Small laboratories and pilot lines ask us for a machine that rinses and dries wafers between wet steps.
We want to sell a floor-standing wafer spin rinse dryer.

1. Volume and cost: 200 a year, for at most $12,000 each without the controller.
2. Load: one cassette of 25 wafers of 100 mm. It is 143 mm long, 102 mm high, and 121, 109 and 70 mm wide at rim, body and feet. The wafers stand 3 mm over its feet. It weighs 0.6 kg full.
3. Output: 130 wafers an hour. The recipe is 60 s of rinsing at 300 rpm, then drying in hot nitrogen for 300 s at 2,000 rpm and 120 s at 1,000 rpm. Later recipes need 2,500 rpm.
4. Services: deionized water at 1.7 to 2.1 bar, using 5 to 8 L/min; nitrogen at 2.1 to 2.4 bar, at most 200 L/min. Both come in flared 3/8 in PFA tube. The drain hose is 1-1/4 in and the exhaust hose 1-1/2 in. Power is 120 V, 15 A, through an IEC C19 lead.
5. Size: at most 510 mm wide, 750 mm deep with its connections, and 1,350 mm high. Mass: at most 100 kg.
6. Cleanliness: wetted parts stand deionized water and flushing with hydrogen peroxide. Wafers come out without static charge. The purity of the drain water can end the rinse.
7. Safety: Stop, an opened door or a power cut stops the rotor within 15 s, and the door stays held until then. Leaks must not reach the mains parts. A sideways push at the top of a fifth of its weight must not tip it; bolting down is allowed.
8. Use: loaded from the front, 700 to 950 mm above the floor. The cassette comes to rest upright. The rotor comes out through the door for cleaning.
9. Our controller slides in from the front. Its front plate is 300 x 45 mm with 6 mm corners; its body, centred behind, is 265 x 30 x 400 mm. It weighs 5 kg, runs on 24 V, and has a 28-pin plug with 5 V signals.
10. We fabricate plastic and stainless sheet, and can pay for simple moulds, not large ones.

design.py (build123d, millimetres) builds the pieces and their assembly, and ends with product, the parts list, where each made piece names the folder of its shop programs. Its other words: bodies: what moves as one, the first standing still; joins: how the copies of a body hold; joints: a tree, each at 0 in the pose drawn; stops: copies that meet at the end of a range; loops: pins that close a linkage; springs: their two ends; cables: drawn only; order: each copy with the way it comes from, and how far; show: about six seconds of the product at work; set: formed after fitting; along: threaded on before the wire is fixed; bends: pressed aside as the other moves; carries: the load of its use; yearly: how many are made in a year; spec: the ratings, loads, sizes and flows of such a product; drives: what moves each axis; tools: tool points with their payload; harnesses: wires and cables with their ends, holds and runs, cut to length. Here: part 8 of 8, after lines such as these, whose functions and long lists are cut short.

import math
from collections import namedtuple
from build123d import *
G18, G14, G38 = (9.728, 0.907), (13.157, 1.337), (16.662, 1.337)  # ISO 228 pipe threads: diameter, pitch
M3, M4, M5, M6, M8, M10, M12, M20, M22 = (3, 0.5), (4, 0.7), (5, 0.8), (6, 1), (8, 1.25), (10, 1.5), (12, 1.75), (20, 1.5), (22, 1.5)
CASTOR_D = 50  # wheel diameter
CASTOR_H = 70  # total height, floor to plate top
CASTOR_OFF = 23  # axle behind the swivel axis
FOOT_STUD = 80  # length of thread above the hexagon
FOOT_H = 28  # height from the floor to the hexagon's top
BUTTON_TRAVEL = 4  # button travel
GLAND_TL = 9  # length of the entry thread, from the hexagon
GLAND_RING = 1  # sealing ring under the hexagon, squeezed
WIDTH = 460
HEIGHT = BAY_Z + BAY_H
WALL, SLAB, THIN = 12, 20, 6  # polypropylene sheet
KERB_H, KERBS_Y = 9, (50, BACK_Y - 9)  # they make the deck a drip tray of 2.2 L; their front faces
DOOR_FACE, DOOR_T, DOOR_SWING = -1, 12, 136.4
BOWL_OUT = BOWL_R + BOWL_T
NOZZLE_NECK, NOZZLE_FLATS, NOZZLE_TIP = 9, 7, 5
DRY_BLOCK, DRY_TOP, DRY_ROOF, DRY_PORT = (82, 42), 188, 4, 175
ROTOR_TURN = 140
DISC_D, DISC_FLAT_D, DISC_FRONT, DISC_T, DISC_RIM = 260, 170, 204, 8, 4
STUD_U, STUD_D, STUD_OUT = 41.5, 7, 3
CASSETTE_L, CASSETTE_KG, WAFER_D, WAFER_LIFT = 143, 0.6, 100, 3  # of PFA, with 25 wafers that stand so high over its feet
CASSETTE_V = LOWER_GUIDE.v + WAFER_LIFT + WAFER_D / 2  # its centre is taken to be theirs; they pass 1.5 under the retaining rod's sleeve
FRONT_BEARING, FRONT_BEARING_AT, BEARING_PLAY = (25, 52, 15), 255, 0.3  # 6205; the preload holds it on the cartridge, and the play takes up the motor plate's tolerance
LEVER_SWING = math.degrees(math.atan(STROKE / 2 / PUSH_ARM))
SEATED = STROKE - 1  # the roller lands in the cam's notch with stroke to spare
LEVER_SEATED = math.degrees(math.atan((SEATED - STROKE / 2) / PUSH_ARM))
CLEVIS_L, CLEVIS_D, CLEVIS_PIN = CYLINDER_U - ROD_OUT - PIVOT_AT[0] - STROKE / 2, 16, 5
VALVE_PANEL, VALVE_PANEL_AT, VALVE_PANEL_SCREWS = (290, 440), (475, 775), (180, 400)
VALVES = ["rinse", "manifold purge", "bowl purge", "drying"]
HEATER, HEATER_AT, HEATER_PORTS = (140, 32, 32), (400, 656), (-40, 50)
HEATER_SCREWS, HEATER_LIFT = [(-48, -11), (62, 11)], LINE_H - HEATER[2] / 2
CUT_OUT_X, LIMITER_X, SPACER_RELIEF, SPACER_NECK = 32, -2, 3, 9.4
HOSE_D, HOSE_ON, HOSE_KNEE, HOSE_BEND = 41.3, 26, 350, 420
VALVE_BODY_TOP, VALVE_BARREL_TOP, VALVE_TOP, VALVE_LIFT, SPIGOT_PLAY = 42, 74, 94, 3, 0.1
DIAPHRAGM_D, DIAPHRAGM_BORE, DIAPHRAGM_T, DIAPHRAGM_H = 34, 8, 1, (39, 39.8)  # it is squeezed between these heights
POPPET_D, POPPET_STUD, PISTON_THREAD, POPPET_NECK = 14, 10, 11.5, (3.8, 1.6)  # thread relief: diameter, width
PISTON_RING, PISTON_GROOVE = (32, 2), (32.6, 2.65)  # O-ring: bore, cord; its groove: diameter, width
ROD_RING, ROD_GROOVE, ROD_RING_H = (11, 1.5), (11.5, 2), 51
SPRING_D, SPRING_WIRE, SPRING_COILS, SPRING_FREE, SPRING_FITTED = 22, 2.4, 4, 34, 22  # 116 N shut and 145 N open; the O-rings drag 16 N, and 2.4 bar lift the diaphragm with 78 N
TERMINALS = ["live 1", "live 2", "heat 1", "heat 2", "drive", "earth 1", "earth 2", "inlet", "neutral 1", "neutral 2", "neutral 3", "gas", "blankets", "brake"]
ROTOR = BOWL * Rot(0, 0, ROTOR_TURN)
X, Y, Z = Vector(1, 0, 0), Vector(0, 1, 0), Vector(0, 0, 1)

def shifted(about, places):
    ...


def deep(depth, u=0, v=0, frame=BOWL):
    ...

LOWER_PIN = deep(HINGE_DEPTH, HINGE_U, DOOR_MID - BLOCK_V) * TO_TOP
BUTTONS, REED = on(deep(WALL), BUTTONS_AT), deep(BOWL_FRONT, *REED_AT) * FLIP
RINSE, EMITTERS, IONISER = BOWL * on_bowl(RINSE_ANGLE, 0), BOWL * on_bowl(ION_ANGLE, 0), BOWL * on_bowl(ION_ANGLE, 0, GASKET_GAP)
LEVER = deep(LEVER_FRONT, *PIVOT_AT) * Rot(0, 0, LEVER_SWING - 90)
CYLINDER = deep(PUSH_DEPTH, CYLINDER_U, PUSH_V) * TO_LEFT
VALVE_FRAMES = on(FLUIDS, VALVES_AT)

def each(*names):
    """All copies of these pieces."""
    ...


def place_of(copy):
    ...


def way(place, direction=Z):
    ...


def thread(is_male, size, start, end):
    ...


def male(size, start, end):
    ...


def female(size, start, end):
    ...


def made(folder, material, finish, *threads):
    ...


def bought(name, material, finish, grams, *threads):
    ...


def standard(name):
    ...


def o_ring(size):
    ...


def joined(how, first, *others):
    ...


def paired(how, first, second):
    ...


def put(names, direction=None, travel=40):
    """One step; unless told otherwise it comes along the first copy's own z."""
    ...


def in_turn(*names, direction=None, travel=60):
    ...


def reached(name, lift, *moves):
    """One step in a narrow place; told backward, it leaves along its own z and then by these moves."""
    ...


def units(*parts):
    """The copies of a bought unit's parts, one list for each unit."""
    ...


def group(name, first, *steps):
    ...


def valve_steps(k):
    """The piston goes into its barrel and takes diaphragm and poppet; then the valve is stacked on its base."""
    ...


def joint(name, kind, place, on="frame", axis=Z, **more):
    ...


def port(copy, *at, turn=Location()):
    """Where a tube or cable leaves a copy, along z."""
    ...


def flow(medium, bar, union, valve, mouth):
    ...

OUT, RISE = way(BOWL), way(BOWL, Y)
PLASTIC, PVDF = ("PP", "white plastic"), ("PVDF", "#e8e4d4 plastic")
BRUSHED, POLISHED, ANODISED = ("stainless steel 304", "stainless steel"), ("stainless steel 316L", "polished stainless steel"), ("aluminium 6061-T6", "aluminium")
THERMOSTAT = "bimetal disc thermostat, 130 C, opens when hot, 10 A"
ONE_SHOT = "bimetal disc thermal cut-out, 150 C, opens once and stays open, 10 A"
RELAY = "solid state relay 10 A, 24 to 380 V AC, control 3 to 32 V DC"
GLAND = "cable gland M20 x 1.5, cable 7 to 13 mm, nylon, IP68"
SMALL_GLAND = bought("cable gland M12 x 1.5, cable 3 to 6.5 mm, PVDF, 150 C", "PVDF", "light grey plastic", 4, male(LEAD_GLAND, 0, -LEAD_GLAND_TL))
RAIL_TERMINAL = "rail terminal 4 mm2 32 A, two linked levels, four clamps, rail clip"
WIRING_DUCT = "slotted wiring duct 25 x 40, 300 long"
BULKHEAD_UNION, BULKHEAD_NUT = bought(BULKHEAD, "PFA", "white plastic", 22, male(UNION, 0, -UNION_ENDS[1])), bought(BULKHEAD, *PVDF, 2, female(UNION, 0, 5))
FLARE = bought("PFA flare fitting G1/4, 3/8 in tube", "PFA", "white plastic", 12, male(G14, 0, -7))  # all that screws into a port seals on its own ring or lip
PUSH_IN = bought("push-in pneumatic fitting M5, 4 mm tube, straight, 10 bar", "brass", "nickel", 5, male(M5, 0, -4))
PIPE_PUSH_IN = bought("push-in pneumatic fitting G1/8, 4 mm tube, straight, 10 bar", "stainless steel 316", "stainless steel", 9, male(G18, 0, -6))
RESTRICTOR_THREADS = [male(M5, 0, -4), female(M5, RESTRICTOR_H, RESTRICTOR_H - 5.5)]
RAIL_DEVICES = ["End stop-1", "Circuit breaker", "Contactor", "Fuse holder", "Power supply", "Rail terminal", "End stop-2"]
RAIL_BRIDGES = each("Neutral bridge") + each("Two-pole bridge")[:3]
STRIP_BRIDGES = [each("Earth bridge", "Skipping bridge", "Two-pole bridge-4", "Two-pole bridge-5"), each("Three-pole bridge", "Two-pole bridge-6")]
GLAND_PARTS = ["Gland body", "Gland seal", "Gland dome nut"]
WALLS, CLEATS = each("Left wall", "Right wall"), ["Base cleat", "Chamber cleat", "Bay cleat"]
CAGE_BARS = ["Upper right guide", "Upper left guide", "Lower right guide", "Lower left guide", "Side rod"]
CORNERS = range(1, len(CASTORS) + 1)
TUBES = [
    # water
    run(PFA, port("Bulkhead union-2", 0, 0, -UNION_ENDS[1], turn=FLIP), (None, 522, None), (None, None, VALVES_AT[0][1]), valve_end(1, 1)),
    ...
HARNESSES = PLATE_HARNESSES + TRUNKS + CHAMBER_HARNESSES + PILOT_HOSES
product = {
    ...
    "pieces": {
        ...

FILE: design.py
        "Fork sensor": bought("slotted optical switch 5 V, gap 3", "PC", "black plastic", 1),
        "Speed board spacer": bought("spacer sleeve 3.2 x 6 x 4, nylon", "PA6", "white plastic", 0.1),
        "Speed board screw": standard("ISO4762 M3x16"),
        "Speed board nut": standard("ISO10511 M3"),
        # water and nitrogen
        "Valve panel": made("valve_panel", *PLASTIC, *[thread(False, M12, (*p, 0), (*p, -WALL)) for p in shifted(tuple(Vector(HEATER_AT) - VALVE_PANEL_AT), HEATER_SCREWS)]),
        "Valve panel screw": standard("ISO4762 M5x25"),
        "Valve base": made("valve_base", *BRUSHED),
        "Valve body": made("valve_body", "PTFE", "white plastic"),
        "Purge orifice": made("purge_orifice", *PVDF),
        "Manifold orifice": made("manifold_orifice", *PVDF),
        "Valve stem": made("valve_stem", *PVDF, male(M5, DIAPHRAGM_H[1] + POPPET_NECK[1], DIAPHRAGM_H[1] + POPPET_STUD)),
        "Valve diaphragm": made("valve_diaphragm", "rubber FKM", "black rubber"),
        "Valve barrel": made("valve_barrel", *PLASTIC),
        "Valve piston": made("valve_piston", "acetal (POM)", "blue plastic", female(M5, DIAPHRAGM_H[1], DIAPHRAGM_H[1] + PISTON_THREAD)),
        "Piston O-ring": o_ring(PISTON_RING),
        "Rod O-ring": o_ring(ROD_RING),
        "Valve spring": made("valve_spring", *BRUSHED),
        "Valve cap": made("valve_cap", *PLASTIC),
        "Tie washer": standard("ISO7089 M4"),
        "Tie spring": bought("six disc springs 10 x 4.2 x 0.5 in series, free height 4.5, fitted 3.4", "stainless steel 301", "stainless steel", 1.5),
        "Tie screw": standard("ISO4762 M4x90"),
        "Valve inlet fitting": FLARE,
        "Valve outlet fitting": FLARE,
        "Valve pilot fitting": bought("polypropylene push-in fitting G1/8, 4 mm tube, straight, 10 bar", "PP", "white plastic", 3, male(G18, 0, -6)),
        "Valve screw": standard("ISO4762 M4x16"),
        "Nitrogen header": made("nitrogen_header", *POLISHED),
        "Header screw": standard("ISO4762 M4x45"),
        "Header outlet fitting": FLARE,
        "Header pilot fitting": PIPE_PUSH_IN,
        "Supply pressure switch": bought("pressure switch G1/8, closes at 1.9 bar, 24 V", "stainless steel 316", "stainless steel", 70, male(G18, 0, -8)),  # the valves need 1.86 for their full lift
        "Heater pressure switch": bought("pressure switch G1/8, closes at 1.5 bar, 120 V 5 A", "stainless steel 316", "stainless steel", 70, male(G18, 0, -8)),  # 108 L/min through the orifice
        "Filter": bought("inline gas filter 0.2 um, 200 L/min, 3/8 in flare to G1/4", "PFA", "white plastic", 80, male(G14, 0, -7)),
        "Filter clip": bought("pipe clip 36 mm, two screws", "PP", "grey plastic", 12),
        "Filter clip screw": standard("ISO4762 M4x16"),
        "Heater block": made("heater_block", *POLISHED),
        "Heater inlet": made("heater_inlet", *POLISHED),
        "Heater hood": made("heater_hood", *BRUSHED),
        "Hood screw": standard("ISO4762 M3x5"),
        "Heater spacer": made("heater_spacer", "PEEK", "beige plastic", male(M12, -HEATER_LIFT - SPACER_RELIEF, -HEATER_LIFT - WALL), female(M4, 0, -HEATER_LIFT - WALL)),
        "Heater screw": standard("ISO4762 M4x45"),
        "Cartridge heater": bought("screw-in cartridge heater 10 x 110, G3/8, 120 V 375 W", "stainless steel 316", "stainless steel", 85, male(G38, 0, -8)),
        "Heater inlet fitting": FLARE,
        "Heater outlet fitting": FLARE,
        "Cut-out body": bought(THERMOSTAT, "phenolic", "black plastic", 2.4),
        "Cut-out cap": bought(THERMOSTAT, "aluminium", "aluminium", 0.8),
        "Cut-out bracket": bought(THERMOSTAT, "zinc steel", "zinc steel", 1.5),
        "Cut-out tabs": bought(THERMOSTAT, "tinned brass", "tin", 1.4),
        "Limiter body": bought(ONE_SHOT, "phenolic", "black plastic", 2.4),
        "Limiter cap": bought(ONE_SHOT, "aluminium", "aluminium", 0.8),
        "Limiter bracket": bought(ONE_SHOT, "zinc steel", "zinc steel", 1.5),
        "Limiter tabs": bought(ONE_SHOT, "tinned brass", "tin", 1.4),
        "Cut-out screw": standard("ISO4762 M3x5"),
        "Pilot manifold": made("pilot_manifold", *ANODISED),
        "Pilot manifold screw": standard("ISO4762 M4x30"),
        "Pilot inlet fitting": PIPE_PUSH_IN,
        "Pilot end fitting": PIPE_PUSH_IN,
        "Door seal restrictor": bought("one-way restrictor M5, free toward its socket, jet 0.1 back", "brass", "nickel", 8, *RESTRICTOR_THREADS),
        "Pilot outlet fitting": PUSH_IN,
        "Solenoid": bought("pilot solenoid valve 3/2, 15 mm, manifold mount, 24 V DC 2 W, closed at rest", "PA6", "black plastic", 40),
        "Solenoid screw": standard("ISO4762 M3x12"),
        "Inlet bracket": made("inlet_bracket", *BRUSHED),
        "Inlet bracket screw": standard("ISO4762 M5x16"),
        "Bulkhead union": BULKHEAD_UNION,
        "Bulkhead nut": BULKHEAD_NUT,
        # drain
        "Drain hose": bought("PVC hose 1-1/4 in x 1-5/8 in", "PVC", "light grey plastic", 145),
        "Hose clip": bought("worm-drive hose clip 32 to 50", "stainless steel 304", "stainless steel", 22),
        "Box floor": made("box_floor", *PLASTIC),
        "Box side": made("box_side", *PLASTIC),
        "Box front": made("box_front", *PLASTIC),
        "Box rear": made("box_rear", *PLASTIC),
        "Inlet nipple": made("inlet_nipple", *PLASTIC),
        "Outlet nipple": made("outlet_nipple", *PLASTIC),
        "Exhaust nipple": made("exhaust_nipple", *PLASTIC),
        "Debris screen": made("debris_screen", *PLASTIC),
        "Box lid": made("box_lid", *PLASTIC),
        "Box screw": standard("ISO4762 M5x20"),
        "Resistivity probe": bought("resistivity cell 0.01 /cm, G3/8", "titanium grade 2", "stainless steel", 70, male(G38, 0, -8)),
        "Leak fitting": FLARE,
        "Leak union": BULKHEAD_UNION,
        "Leak union nut": BULKHEAD_NUT,
        # electrics
        "Power plate": made("power_plate", "aluminium 5052-H32", "aluminium"),
        "Power plate screw": standard("ISO7380 M6x20"),
        "DIN rail": bought("top-hat rail 35 x 7.5, 280 long", "zinc steel", "zinc steel", 95),
        "DIN rail screw": standard("ISO7380 M4x6"),
        "Circuit breaker": bought("circuit breaker and mains switch 1-pole C15 120 V, rail clip", "PA6", "light grey plastic", 110),
        "Contactor": bought("contactor 4-pole 25 A, 2 NO + 2 NC, coil 24 V DC, rail clip", "PA6", "dark grey plastic", 480),
        "Fuse holder": bought("fuse holder 3AG with slow fuse 7 or 8 A, rail clip", "PA6", "light grey plastic", 55),
        "Power supply": bought("power supply 120 V to 24 V 2.5 A 60 W, rail clip", "PC", "blue plastic", 330),
        "Rail terminal": bought(RAIL_TERMINAL, "PA6", "grey plastic", 8),
        "Terminal contact": bought(RAIL_TERMINAL, "brass", "nickel", 11),
        "Neutral bridge": bought("plug-in terminal bridge, 3 poles at 6.2, 32 A, blue", "copper", "blue plastic", 3),
        "Earth bridge": bought("plug-in terminal bridge, 4 poles at 6.2, 32 A", "copper", "green plastic", 4),
        "Two-pole bridge": bought("plug-in terminal bridge, 2 poles at 6.2, 32 A", "copper", "red plastic", 2),
        "Three-pole bridge": bought("plug-in terminal bridge, 3 poles at 6.2, 32 A", "copper", "red plastic", 3),
        "Skipping bridge": bought("plug-in terminal bridge, poles 1 and 4 at 6.2, 32 A", "copper", "red plastic", 3),
        "End stop": bought("end stop 6 wide, rail clip", "PA6", "dark grey plastic", 5),
        "Upper duct": bought(WIRING_DUCT, "PVC", "grey plastic", 48),
        "Lower duct": bought(WIRING_DUCT, "PVC", "grey plastic", 45),
        "Duct screw": standard("ISO7380 M4x6"),
        "Duct lid": bought("clip-on lid for wiring duct 25, 300 long", "PVC", "grey plastic", 22),
        "Motor drive": bought("brushless servo drive 0.4 kW, 120 V, 40 x 168 x 170, with a second outlet of its phases", "aluminium", "dark grey plastic", 1000),
        "Brake resistor": bought("brake resistor 3 x 6 ohm in star, in an aluminium case", "aluminium", "aluminium", 110),
        "Relay base": bought(RELAY, "aluminium", "aluminium", 20.5),
        "Relay body": bought(RELAY, "PBT-GF30", "white plastic", 75),
        "Relay terminals": bought(RELAY, "brass", "nickel", 7.6),
        "Relay lamp": bought(RELAY, "PC", "red plastic", 0.01),
        "Device screw": standard("ISO4762 M4x8"),
        "Interface board": made("interface_board", "FR4", "green"),
        "Interface spacer": bought("spacer sleeve 3.2 x 6 x 8, nylon", "PA6", "white plastic", 0.2),
        "Interface screw": standard("ISO4762 M3x16"),
        "Earth washer": bought("serrated lock washer M5", "stainless steel 304", "stainless steel", 0.3),
        "Earth lug": bought("insulated ring lug M5, 2.5 mm2", "copper", "tin", 1),
        "Earth screw": standard("ISO7380 M5x8"),
        "Bowl earth screw": standard("ISO7380 M5x6"),
        "Terminal strip": bought("terminal strip 18 ways, 2.5 mm2, 300 V 20 A, covered", "PA6", "black plastic", 85),
        "Strip screw": standard("ISO4762 M4x16"),
        "Gland body": bought(GLAND, "PA6", "light grey plastic", 6.5, male(M20, GLAND_RING, GLAND_RING - GLAND_TL)),
        "Gland seal": bought(GLAND, "rubber", "black rubber", 2.1),
        "Gland dome nut": bought(GLAND, "PA6", "light grey plastic", 4.2),
        "Reducing insert": bought("reducing insert for a cable gland M20, cable 6 to 10 mm, NBR", "rubber", "black rubber", 1.5),
        "Lead gland": SMALL_GLAND,
        "Earth gland": SMALL_GLAND,
        "Tie mount": bought("screw-down cable tie mount M4, for ties to 4.8 wide, nylon", "PA6", "white plastic", 0.7),
        "Tie mount screw": standard("ISO7380 M4x8"),
        "Mains inlet": bought("IEC C20 inlet 120 V 16 A", "PA6", "black plastic", 25),
        "Mains inlet screw": standard("ISO7380 M3x12"),
        "Controller plug": bought("rectangular connector 28 pins with hood, 24 V", "PA6", "black plastic", 35),
    },
    "bodies": {
        "frame": ["Floor-1"],
        "door": each("Door", "Window", "Door seal", "Window screw", "Handle", "Handle screw", "Door plug", "Door magnet", "Magnet cap", "Feed O-ring-2", "Upper hinge pin", "Pin O-ring"),
        "rotor": each("Shaft", "Rotor disc", "Rotor hub", "Rotor ring", *CAGE_BARS, "Retaining rod", "Rod sleeve", "Rod saddle", "Cassette stud", "Index pin", "Rotor bolt", "Rotor bolt seal", "Shaft O-ring",
                      "Motor magnet ring", "Front bearing inner", "Rear bearing inner", "Shaft spacer", "Nose key", "Tail key", "Tail spacer", "Speed disc", "Cam", "Cam nut"),
        "positioner": each("Cylinder rod", "Clevis", "Clevis nut", "Clevis pin", "Clevis clip"),
        "lever": each("Positioner lever", "Roller stud", "Roller nut"),
        "roller": ["Roller-1"],
        "stop button": ["Stop button-1"],
        "start button": ["Start button-1"],
        **{f"{name} valve": parts for name, parts in zip(VALVES, units("Valve piston", "Valve stem", "Piston O-ring", "Rod O-ring"))},
        **{f"castor {k}": [f"Castor fork-{k}"] for k in CORNERS},
        **{f"wheel {k}": [f"Castor wheel-{k}"] for k in CORNERS},
    },
    "joins": [
        # hot-gas welds in polypropylene
        *[j for wall in WALLS for j in joined("weld", wall, "Floor", "Deck", "Kerb", "Shelf", "Roof", "Back wall")],
        *joined("weld", "Back wall", "Floor", "Deck"),
        *[[wall, bar, "weld"] for name in (*CLEATS, "Crossbar block") for wall, bar in zip(WALLS, each(name))],
        *joined("weld", "Deck", "Kerb", "Cable comb", "Wire stand"),
        *joined("weld", "Wire stand", "Tie arm"),
        *joined("weld", "Shelf", "Tube hanger"),
        *joined("weld", "Door", "Door plug", "Magnet cap"),
        *joined("weld", "Chamber panel", "Stop ring"),
        *joined("weld", "Left wall", "Valve pad", *each("Tie rail")[:2]),
        *joined("weld", "Right wall", "Pilot pad", "Terminal pad", *each("Tie rail")[2:]),
        *joined("weld", "Box floor", "Box side", "Box front", "Box rear"),
        *joined("weld", "Box side", "Box front", "Box rear"),
        *joined("weld", "Box front", "Inlet nipple"),
        *joined("weld", "Box rear", "Outlet nipple", "Exhaust nipple"),
        # TIG welds in stainless
        *joined("weld", "Bay plate", "Left rail", "Right rail"),
        *joined("weld", "Left rail", "Bay stop"),
        *joined("weld", "Front plate", "Mouth ring", "Bowl shell", "Trough"),
        *joined("weld", "Bowl shell", "Trough", "Drying manifold", "Purge boss"),
        *joined("weld", "Bowl flange", "Bowl shell", "Trough", "Drain spigot"),
        *joined("weld", "Drive plate", "Seal housing"),
        *joined("weld", "Heater block", "Heater inlet"),
        *joined("weld", "Clamp ring", "Clamp ring stud"),  # by capacitor discharge
        *joined("weld", "Rotor disc", "Rotor hub", "Cassette stud", "Retaining rod", *CAGE_BARS),
        *joined("weld", "Rotor ring", "Index pin", "Rod saddle", *CAGE_BARS),
        # fits, bonds and clips
        *[[insert, f"{CLEATS[k // 4]}-{k % 2 + 1}", "press"] for k, insert in enumerate(each("Panel insert"))],  # knurled, and melted in with a hot tip
        *[[insert, WALLS[1 - k % 2], "press"] for k, insert in enumerate(each("Cover insert"))],  # likewise
        *[[insert, f"Chamber cleat-{k % 2 + 1}", "press"] for k, insert in enumerate(each("Front plate insert"))],  # likewise
        *[[stud, angle, "press"] for stud, angle in zip(each("Rail stud"), each("Left rail", "Right rail"))],
        *joined("press", "Rod sleeve", "Retaining rod"),
        *joined("stake", "Rod sleeve", "Retaining rod"),
        *paired("press", "Swirl core", "Nozzle"),
        *paired("press", "Reducing insert", "Gland seal"),
        *joined("press", "Purge orifice", "Valve body-3"),
        *joined("press", "Manifold orifice", "Valve body-2"),
        *joined("press", "Shaft", "Front bearing inner", "Rear bearing inner"),
        *joined("glue", "Motor stator", "Motor housing"),
        *joined("glue", "Motor magnet ring", "Shaft"),
        *joined("glue", "Blanket heater", "Bowl shell"),
        *joined("solder", "Fork sensor", "Speed board"),
        *joined("clamp", "Hose clip", "Drain hose"),
        *joined("clamp", "Filter clip", "Filter"),
        *[j for name in RAIL_DEVICES for j in joined("clamp", name, "DIN rail")],  # a hook and a sprung latch
        *[[bridge, contact, "press"] for bridge, net in zip(RAIL_BRIDGES, ("neutral", "live", "heat", "earth"))
          for name, contact in zip(TERMINALS, each("Terminal contact")) if name.startswith(net)],  # sprung prongs, plugged in
        *[[bridge, strip, "press"] for strip, bridges in zip(each("Terminal strip"), STRIP_BRIDGES) for bridge in bridges],  # likewise
        *[[lid, duct, "clamp"] for lid, duct in zip(each("Duct lid"), each("Upper duct", "Lower duct"))],  # they snap over beads on the fingers
        *joined("rests", "Upper hinge pin", "Door"),
        *joined("rests", "Controller plug", "Shelf"),
        *joined("rests", "Box lid", "Box side", "Box front", "Box rear"),
    ],
    "joints": [
        joint("rotor", "hinge", deep(FRONT_BEARING_AT)),
        joint("door", "hinge", LOWER_PIN, axis=-Z, range=[0, DOOR_SWING], holds_by="hand"),  # its weight shuts it, or keeps it open beyond 90; the inflated seal grips it by friction alone, and the lock is still missing
        joint("positioner", "slide", CYLINDER, range=[0, SEATED], after={"rotor": 360 - ROTOR_TURN}),
        joint("lever", "hinge", LEVER, axis=-Z, range=[0, LEVER_SWING + LEVER_SEATED], after={"rotor": 360 - ROTOR_TURN}),
        joint("roller", "hinge", place_of("Roller-1"), on="lever"),
        *[joint(name, "slide", at, axis=-Z, range=[0, BUTTON_TRAVEL]) for name, at in zip(("stop button", "start button"), BUTTONS)],
        *[joint(f"{name} valve", "slide", at, range=[0, VALVE_LIFT]) for name, at in zip(VALVES, VALVE_FRAMES)],
        *[joint(f"castor {k}", "hinge", place_of(f"Castor fork-{k}")) for k in CORNERS],
        *[joint(f"wheel {k}", "hinge", port(f"Castor wheel-{k}", -CASTOR_OFF, 0, CASTOR_D / 2 - CASTOR_H), on=f"castor {k}", axis=Y) for k in CORNERS],
    ],
    "stops": [
        {"joint": "door", "at": 0, "between": ["Door-1", "Mouth ring-1"]},
        {"joint": "door", "at": DOOR_SWING, "between": ["Door-1", "Chamber panel-1"]},
        {"joint": "positioner", "at": SEATED, "between": ["Roller-1", "Cam-1"]},
        *[{"joint": f"{name} valve", "at": at, "between": between} for at, parts in ((0, ("Valve stem", "Valve body")), (VALVE_LIFT, ("Valve piston", "Valve cap")))
          for name, between in zip(VALVES, units(*parts))],
    ],
    "loops": [{"between": ["lever", "positioner"], "type": "slot", "at": port("Clevis-1", 0, 0, CLEVIS_L).position, "axis": OUT, "along": way(LEVER, X)}],
    "springs": [{"copy": spring, "from": [f"{name} valve", place_of(spring).position], "to": ["frame", port(spring, 0, 0, SPRING_FITTED).position]} for name, spring in zip(VALVES, each("Valve spring"))],
    "bends": units("Valve diaphragm", "Valve stem"),
    "drives": [
        {"joint": "rotor", "by": ["Motor stator-1", "Motor magnet ring-1"], "rated": 1.25, "peak": 3.5, "speed": 18000, "brake": False},  # 390 W at 3000 rpm
        {"joint": "positioner", "by": ["Cylinder body-1", "Cylinder rod-1"], "rated": 90, "peak": 100, "speed": 100},  # bore 25 at 2.2 bar, less its spring
        *[{"joint": f"{name} valve", "by": by, "rated": 190, "peak": 205, "speed": 30} for name, by in zip(VALVES, units("Valve barrel", "Valve piston"))],  # 864 mm2 at 2.2 bar, before the spring
    ],
    "tools": [{"on": "Rotor disc-1", "at": deep(DISC_FRONT - STUD_OUT - CASSETTE_L / 2, 0, CASSETTE_V, ROTOR).position, "payload_kg": CASSETTE_KG}],
    "carries": [{"on": each("Lower right guide", "Lower left guide"), "newtons": 6}, {"on": each("Left rail", "Right rail"), "newtons": 50}],  # cassette; controller
    # Supplies: 120 V, 15 A at the C20 inlet, through the breaker; 24 V, 2.5 A from the rail supply behind it, fused with 2 A on the interface board; 160 V, 3 A from the drive;
    # Motor, 390 W, with its Hall sensors: contactor, drive, screened cable through gland 1.
    # Brake: whenever the contactor drops (end of a run, stop button, door switch, loss of mains or 24 V), it cuts the drive and puts the resistor across the motor,
    #   which stops from 3000 rpm in 10 s with no supply. The door seal vents through its restrictor, and should grip the door for longer than that, but by friction alone.
    # Nitrogen heater, 3.1 A: contactor, fuse 1 of 7 A, relay 1, cable through gland 2, strip 1, heater pressure switch, cut-out, limiter.
    # Blankets, 4.8 A together: contactor, fuse 2 of 8 A, relay 2, the same cable and strip.
    # Earth: a lug each on power plate, mounting plate, heater block (with its pressure switch and hood), motor and bowl; only 24 V enters the controller bay.
    # Stop, start, door switch, supply pressure switch, speed sensor, probe, ioniser: interface board, screened cable through gland 3, strip 2.
    # Six solenoids, 0.5 A together: interface board, cable through gland 4, a plug on each coil.
    # Contactor coil, relays and the drive's command: interface board; the emergency stop's closed contact and the door switch lie in series in the line that feeds them.
    # Controller: interface board, cable through glands 5 and 6, plug in the bay. The bay is empty; no run starts until a controller is plugged in.
    "harnesses": HARNESSES,
    "cables": TUBES,  # the heat-formed PFA pipework
    "order": [
        # cabinet
        {"put": ["Left wall-1"]},
        group("deck", "Deck-1", put("Cable comb", -Z), put("Kerb"), put("Wire stand", Z), put("Tie arm", Y)),
        group("shelf", "Shelf-1", put("Tube hanger", -Z)),
        *in_turn("Floor", "Back wall", "@deck", direction=X),
        *in_turn("Base cleat-1", "Chamber cleat-1", "Bay cleat-1", "Crossbar block-1", "Valve pad", each("Tie rail")[:2], "@shelf", "Roof", direction=X),
        group("right side", "Right wall-1", *in_turn("Base cleat-2", "Chamber cleat-2", "Bay cleat-2", "Crossbar block-2", "Pilot pad", "Terminal pad", each("Tie rail")[2:], direction=-X)),
        put("@right side", X, 60),
        *[put(each("Panel insert")[k:k + 4]) for k in (0, 4, 8)], *in_turn("Cover insert", "Front plate insert", "Deck insert", "Leak fitting", "Leak union", "Leak union nut"),
        *[{"put": unit, "path": [Z * 20, Y * 260]} for unit in units(*GLAND_PARTS)], reached("Reducing insert", 24, Y * 260),
        *[put([f"Castor {part}-{k}" for part in ("plate", "fork", "wheel")], -Z) for k in CORNERS],
        put("Castor screw", travel=25),
        *[step for k, anchor in zip(CORNERS, [[], [], *units("Anchor bracket", "Anchor nut")])
          for step in (group(f"foot {k}", [f"Foot stud-{k}", f"Foot base-{k}"], *in_turn(*anchor, f"Foot nut-{k}", direction=Z, travel=FOOT_STUD + FOOT_H)), put(f"@foot {k}", -Z, 50))],
        # bowl's back
        group("studded ring", "Clamp ring-1", put("Clamp ring stud"), put("Stud spacer", -OUT)),
        group("bowl back", "Drive plate-1", put("Seal housing", -OUT), *in_turn("Bowl seal", "@studded ring", direction=OUT),
              *in_turn("Clamp ring nut", "Cap seal", "Cartridge O-ring", "Seal cartridge", direction=-OUT)),
        # motor, with the positioner on its end
        group("armature", "Shaft-1", put("Motor magnet ring", -OUT, 120), put(["Rear bearing inner", "Rear bearing outer"], -OUT, 80)),
        group("follower", "Positioner lever-1", put(["Roller stud", "Roller"]), *in_turn("Roller nut", "Pivot post"), put("Pivot clip", -X)),
        group("clevis", "Clevis-1", put("Clevis nut", X)),
        group("speed sensor", "Speed board-1", put("Fork sensor")),

        group("motor", "Motor housing-1", put(["Front bearing outer", "Front bearing inner"], OUT), *in_turn("Earth washer-4", "Earth lug-4", "Earth screw-4", travel=70),
              *in_turn("Motor stator", "@armature", "Wave washer", "Motor end cap", "Positioner plate", direction=-OUT, travel=140), *in_turn("End cap washer", "End cap screw"),
              put("Tail spacer", -OUT, 60), put("Tail key", travel=10), *in_turn("Speed disc", "Cam", "Cam nut", direction=-OUT),
              *in_turn("Shaft O-ring", "Shaft spacer", direction=OUT), put("Nose key", travel=10), put("Motor gland"),
              put("Speed board spacer"), put("@speed sensor", -X), *in_turn("Speed board screw", "Speed board nut", "Tie mount-1", "Tie mount screw-1", travel=40),
              put(["Cylinder body", "Cylinder rod"], X), *in_turn("Cylinder washer", "Cylinder screw", travel=14), put("Cylinder fitting"), put("@clevis", -X, 12),
              put("@follower", way(LEVER, -X), 140), *in_turn("Post washer", "Post screw", "Clevis pin", travel=40), put("Clevis clip", -RISE)),
        group("mount", "Mounting plate-1", *in_turn(*units("Isolator front plate", "Isolator rubber", "Isolator rear plate"), direction=-OUT), put(each("Isolator washer")[:4]), put("Isolator front screw"),
              *in_turn("Earth washer-2", "Earth lug-2", "Earth screw-2", "Lead gland", "Earth gland")),
        # chamber module
        group("chamber", "Front plate-1", put("Mouth ring"), *in_turn("Bowl shell", direction=-OUT), put("Trough", -RISE),
              *in_turn("Bowl flange", "Drain spigot", direction=-OUT), *in_turn("Drying manifold", "Purge boss", "Manifold gasket"),
              group("manifold", "Rinse manifold-1", *in_turn("Manifold plug", "Check valve")), put("@manifold", way(RINSE)),
              *[step for k, (nozzle, core) in enumerate(units("Nozzle", "Swirl core"), 1) for step in (group(f"nozzle {k}", nozzle, put(core)), put(f"@nozzle {k}", -way(RINSE)))],
              put("Ioniser gasket"), group("ioniser", "Ioniser-1", *in_turn("Ioniser restrictor", "Ioniser fitting")), put("@ioniser", way(IONISER)), put("Emitter bush", -way(IONISER)),
              *in_turn("Blanket heater-1", "Blanket heater-2", "Drying fitting", "Purge fitting", "Door seal fitting", "Reed switch", "Reed screw", travel=14),
              *in_turn("Earth washer-5", "Earth lug-5", "Bowl earth screw"),
              put(["Stop barrel", "Stop button"]), put(["Button barrel", "Start button"]), *in_turn("Stop nut", "Button nut", "Stop block", "Contact block", direction=-OUT),
              *in_turn("Flange spacer", "@bowl back", "@mount", direction=-OUT, travel=70), *in_turn("Flange washer", "Flange screw", travel=40),
              put("Motor plate", -OUT), *in_turn(each("Isolator washer")[4:], "Isolator rear screw"),
              put("@motor", -OUT, 70), *[reached(copy, 35, X * side * 300) for name in ("Motor washer", "Motor screw") for copy, side in zip(each(name), (1, -1, -1, 1))]),
        {"put": ["@chamber"], "path": [RISE * (KERB_H + 2), -Y * 520]}, put("Front plate screw"), *[reached(name, 50, Y * 380) for name in ("Deck washer", "Deck screw")],
        # water, nitrogen and drain
        group("header", "Nitrogen header-1", *in_turn("Header outlet fitting", "Header pilot fitting", "Supply pressure switch")),
        group("heater", "Heater block-1", put("Heater inlet"), put("Cartridge heater", travel=130), *in_turn("Heater inlet fitting", "Heater outlet fitting", "Heater pressure switch"),
              *in_turn(*[[f"{unit} {part}" for part in ("cap", "body", "bracket", "tabs")] for unit in ("Cut-out", "Limiter")], "Cut-out screw", "Earth washer-3", "Earth lug-3", "Earth screw-3"),
              put("Heater hood", Z), put("Hood screw")),
        *[step for k in range(1, len(VALVES) + 1) for step in valve_steps(k)],
        group("valves", "Valve panel-1", *in_turn(*[f"@{name} valve" for name in VALVES], direction=X),
              *in_turn("Valve screw", "Filter clip", "Filter clip screw", "Heater spacer"), *in_turn("@header", "@heater", direction=X), *in_turn("Header screw", "Heater screw", "Filter")),
        put("@valves", Y, 340), reached("Valve panel screw", 115, Y * 300),
        group("pilots", "Pilot manifold-1", *in_turn("Pilot inlet fitting", "Pilot end fitting", "Door seal restrictor", "Pilot outlet fitting", "Solenoid", "Solenoid screw")),
        put("@pilots", Y, 230), reached("Pilot manifold screw", 75, Y * 230), reached("Terminal strip", 15, Y * 260), reached("Strip screw", 30, Y * 260),
        {"put": sum(STRIP_BRIDGES, []), "path": [-X * 15, Y * 260]},
        group("hose", "Drain hose-1", put("Hose clip-1", OUT), put("Hose clip-2", Y)), put("@hose", -OUT),
        group("drain box", "Box floor-1", *in_turn("Box side", "Box front", "Box rear", direction=Z, travel=110), *in_turn("Inlet nipple", "Outlet nipple", "Exhaust nipple", "Resistivity probe"),
              *in_turn("Debris screen", "Box lid", direction=Z, travel=110)),
        {"put": ["@drain box"], "path": [Y * (HOSE_ON + 2), Z * (KERB_H + 2), Y * 240]}, put("Box screw"),
        group("inlets", "Inlet bracket-1", put("Bulkhead union"), put("Bulkhead nut")), {"put": ["@inlets"], "path": [Z * (KERB_H + 2), Y * 70]}, reached("Inlet bracket screw", 75, Y * 60),
        # electrics: the cables are laid and tied in the empty base, and connected once the power plate stands in it
        reached("Controller plug", 100, Y * 200), *in_turn("Mains inlet", "Mains inlet screw", "Tie mount-2", "Tie mount screw-2", travel=40),
        group("power", "Power plate-1", put("DIN rail"), put("DIN rail screw"),
              *in_turn(*each(*RAIL_DEVICES[:-2]), *units("Rail terminal", "Terminal contact"), RAIL_DEVICES[-1], direction=X, travel=290),
              *in_turn(RAIL_BRIDGES, "Upper duct", "Lower duct", "Duct screw", "Tie mount-3", "Tie mount screw-3", each("Tie mount")[3:], each("Tie mount screw")[3:]),
              *in_turn("Motor drive", "Brake resistor", *units("Relay base", "Relay body", "Relay terminals", "Relay lamp"), "Device screw"),
              *in_turn("Interface spacer", "Interface board", "Interface screw", "Earth washer-1", "Earth lug-1", "Earth screw-1", "Duct lid")),
        put("@power", -Y, 280), put("Power plate screw"),
        # rotor
        group("cage", "Rotor disc-1", put("Rotor hub", -OUT), *in_turn("Cassette stud", "Retaining rod", *CAGE_BARS, "Rotor ring", "Index pin", direction=OUT),
              put("Rod saddle"), put("Rod sleeve", OUT, 150)),
        put("@cage", OUT, 260), *in_turn("Rotor bolt seal", "Rotor bolt", travel=240),
        # controller bay
        reached("Shelf hatch", 20, -Y * 260), reached("Hatch screw", 30, -Y * 260),
        group("left rail", "Left rail-1", put("Rail stud-1", Z)), group("right rail", "Right rail-1", put("Rail stud-2", Z)),
        group("bay", "Bay plate-1", *in_turn("@left rail", "@right rail", "Bay stop", direction=Y), put("Rail washer"), put("Rail nut")),
        {"put": ["Crossbar-1"], "path": [Z * 25, Y * 140]}, put("Crossbar screw"), put("@bay", -Y, 460), put("Bay plate screw"), put("Bay stop screw"),
        # panels and door
        group("ringed panel", "Chamber panel-1", put("Stop ring")), *in_turn("Base panel"), put("@ringed panel", OUT, 60), *in_turn("Controller panel"), {"put": ["Rear cover-1"], "path": [Y * 4, Z * 160, Y * 60]}, put("Cover screw", travel=60),  # the cover comes down before the exhaust's elbow
        *[put(each(name)[k:k + 4]) for k in (0, 4, 8) for name in ("Panel sleeve", "Panel screw")],
        group("hollow pin", "Upper hinge pin-1", put("Pin O-ring-1", RISE, 10), put("Pin O-ring-2", -RISE, 10)),
        group("upper hinge", "Upper hinge block-1", put("Feed O-ring-1", -OUT)),
        group("lower hinge", "Lower hinge block-1", put("Lower hinge pin"), put("Hinge jam nut")),
        group("glazing", "Window-1", put("Door seal"), put("Feed O-ring-2")),  # the seal is stretched over the lip
        group("hung door", "Door-1", put("Door plug"), *in_turn("Door magnet", "Magnet cap", "@glazing", direction=-OUT), put("Window screw"), put("Handle", X), put("Handle screw"),
              *in_turn("@hollow pin", "@upper hinge", direction=RISE, travel=80), put("@lower hinge", -RISE, 80)),
        put("@hung door", OUT, 60), *in_turn("Hinge sleeve", "Hinge screw"),
    ],
    "show": [
        {"move": {"rotor": 360 - ROTOR_TURN}, "seconds": 0.6},
        {"move": {"positioner": SEATED}, "seconds": 0.3},
        {"move": {"door": 110}, "seconds": 1.2},
        {"move": {"door": 0}, "seconds": 1},
        {"move": {"start button": BUTTON_TRAVEL, "positioner": 0}, "seconds": 0.3},
        {"move": {"start button": 0, "rinse valve": VALVE_LIFT, "rotor": 720 - ROTOR_TURN}, "seconds": 1, "steady": True},
        {"move": {"rinse valve": 0, "manifold purge valve": VALVE_LIFT, "bowl purge valve": VALVE_LIFT, "rotor": 900}, "seconds": 0.6, "steady": True},
        {"move": {"manifold purge valve": 0, "drying valve": VALVE_LIFT, "rotor": 1800}, "seconds": 1.3, "steady": True},
    ],
    "spec": {
        "grams": 90000,
        "volts": 120, "watts": 1400, "rpm": 3000, "wafer": WAFER_D, "bar": 2.4, "range_c": [20, 90],
        "size": [WIDTH, None, HEIGHT],
        "hot": {"Blanket heater-1": 82, "Blanket heater-2": 82, "Heater block-1": 130,  # where their thermostats open
                "Cartridge heater-1": 550,  # its sheath, in the gas inside the block; its unheated head is as warm as the block
                "Heater outlet fitting-1": 145},  # 375 W, less 25 that the block loses, into 140 L/min
        "wetted": each("Bowl shell", "Trough", "Mouth ring", "Bowl flange", "Clamp ring", "Drive plate", "Rotor disc", "Rotor ring", *CAGE_BARS, "Rinse manifold", "Nozzle"),
        "mates": [*[[union, "flare for 3/8 in PFA"] for union in each("Bulkhead union", "Leak union")], ["Outlet nipple-1", "hose 1-1/4 in"], ["Exhaust nipple-1", "hose 1-1/2 in"],
                  ["Rotor ring-1", "cassette 100 mm"], ["Mains inlet-1", "IEC 60320 C19"]],
        "work": [{"drive": "positioner", "by": "fluid", "out": "lever", "travel": round(LEVER_SWING + LEVER_SEATED), "newtons": 7000, "rated": 90}],
        "loads": [{"joint": "rotor", "newton_metres": 3.5}, {"in": "Rinse manifold-1", "bar": 2.4}, {"in": "Nitrogen header-1", "bar": 2.4}, {"in": "Heater block-1", "bar": 2.4}],
        "meets": ["deionized water", "nitrogen", "H2O2"],
        "flows": [
            flow("water", 2.1, "Bulkhead union-2", "rinse valve", port("Nozzle-1", 0, 0, 1 - NOZZLE_NECK - NOZZLE_FLATS - NOZZLE_TIP)),
            flow("nitrogen", 2.4, "Bulkhead union-1", "manifold purge valve", port("Nozzle-8", 0, 0, 1 - NOZZLE_NECK - NOZZLE_FLATS - NOZZLE_TIP)),
            flow("nitrogen", 2.4, "Bulkhead union-1", "bowl purge valve", port("Purge boss-1", 0, 0, BOWL_OUT + 2)),
            flow("nitrogen", 2.4, "Bulkhead union-1", "drying valve", port("Drying manifold-1", 0, 0, DRY_PORT)),
        ],
    },
}
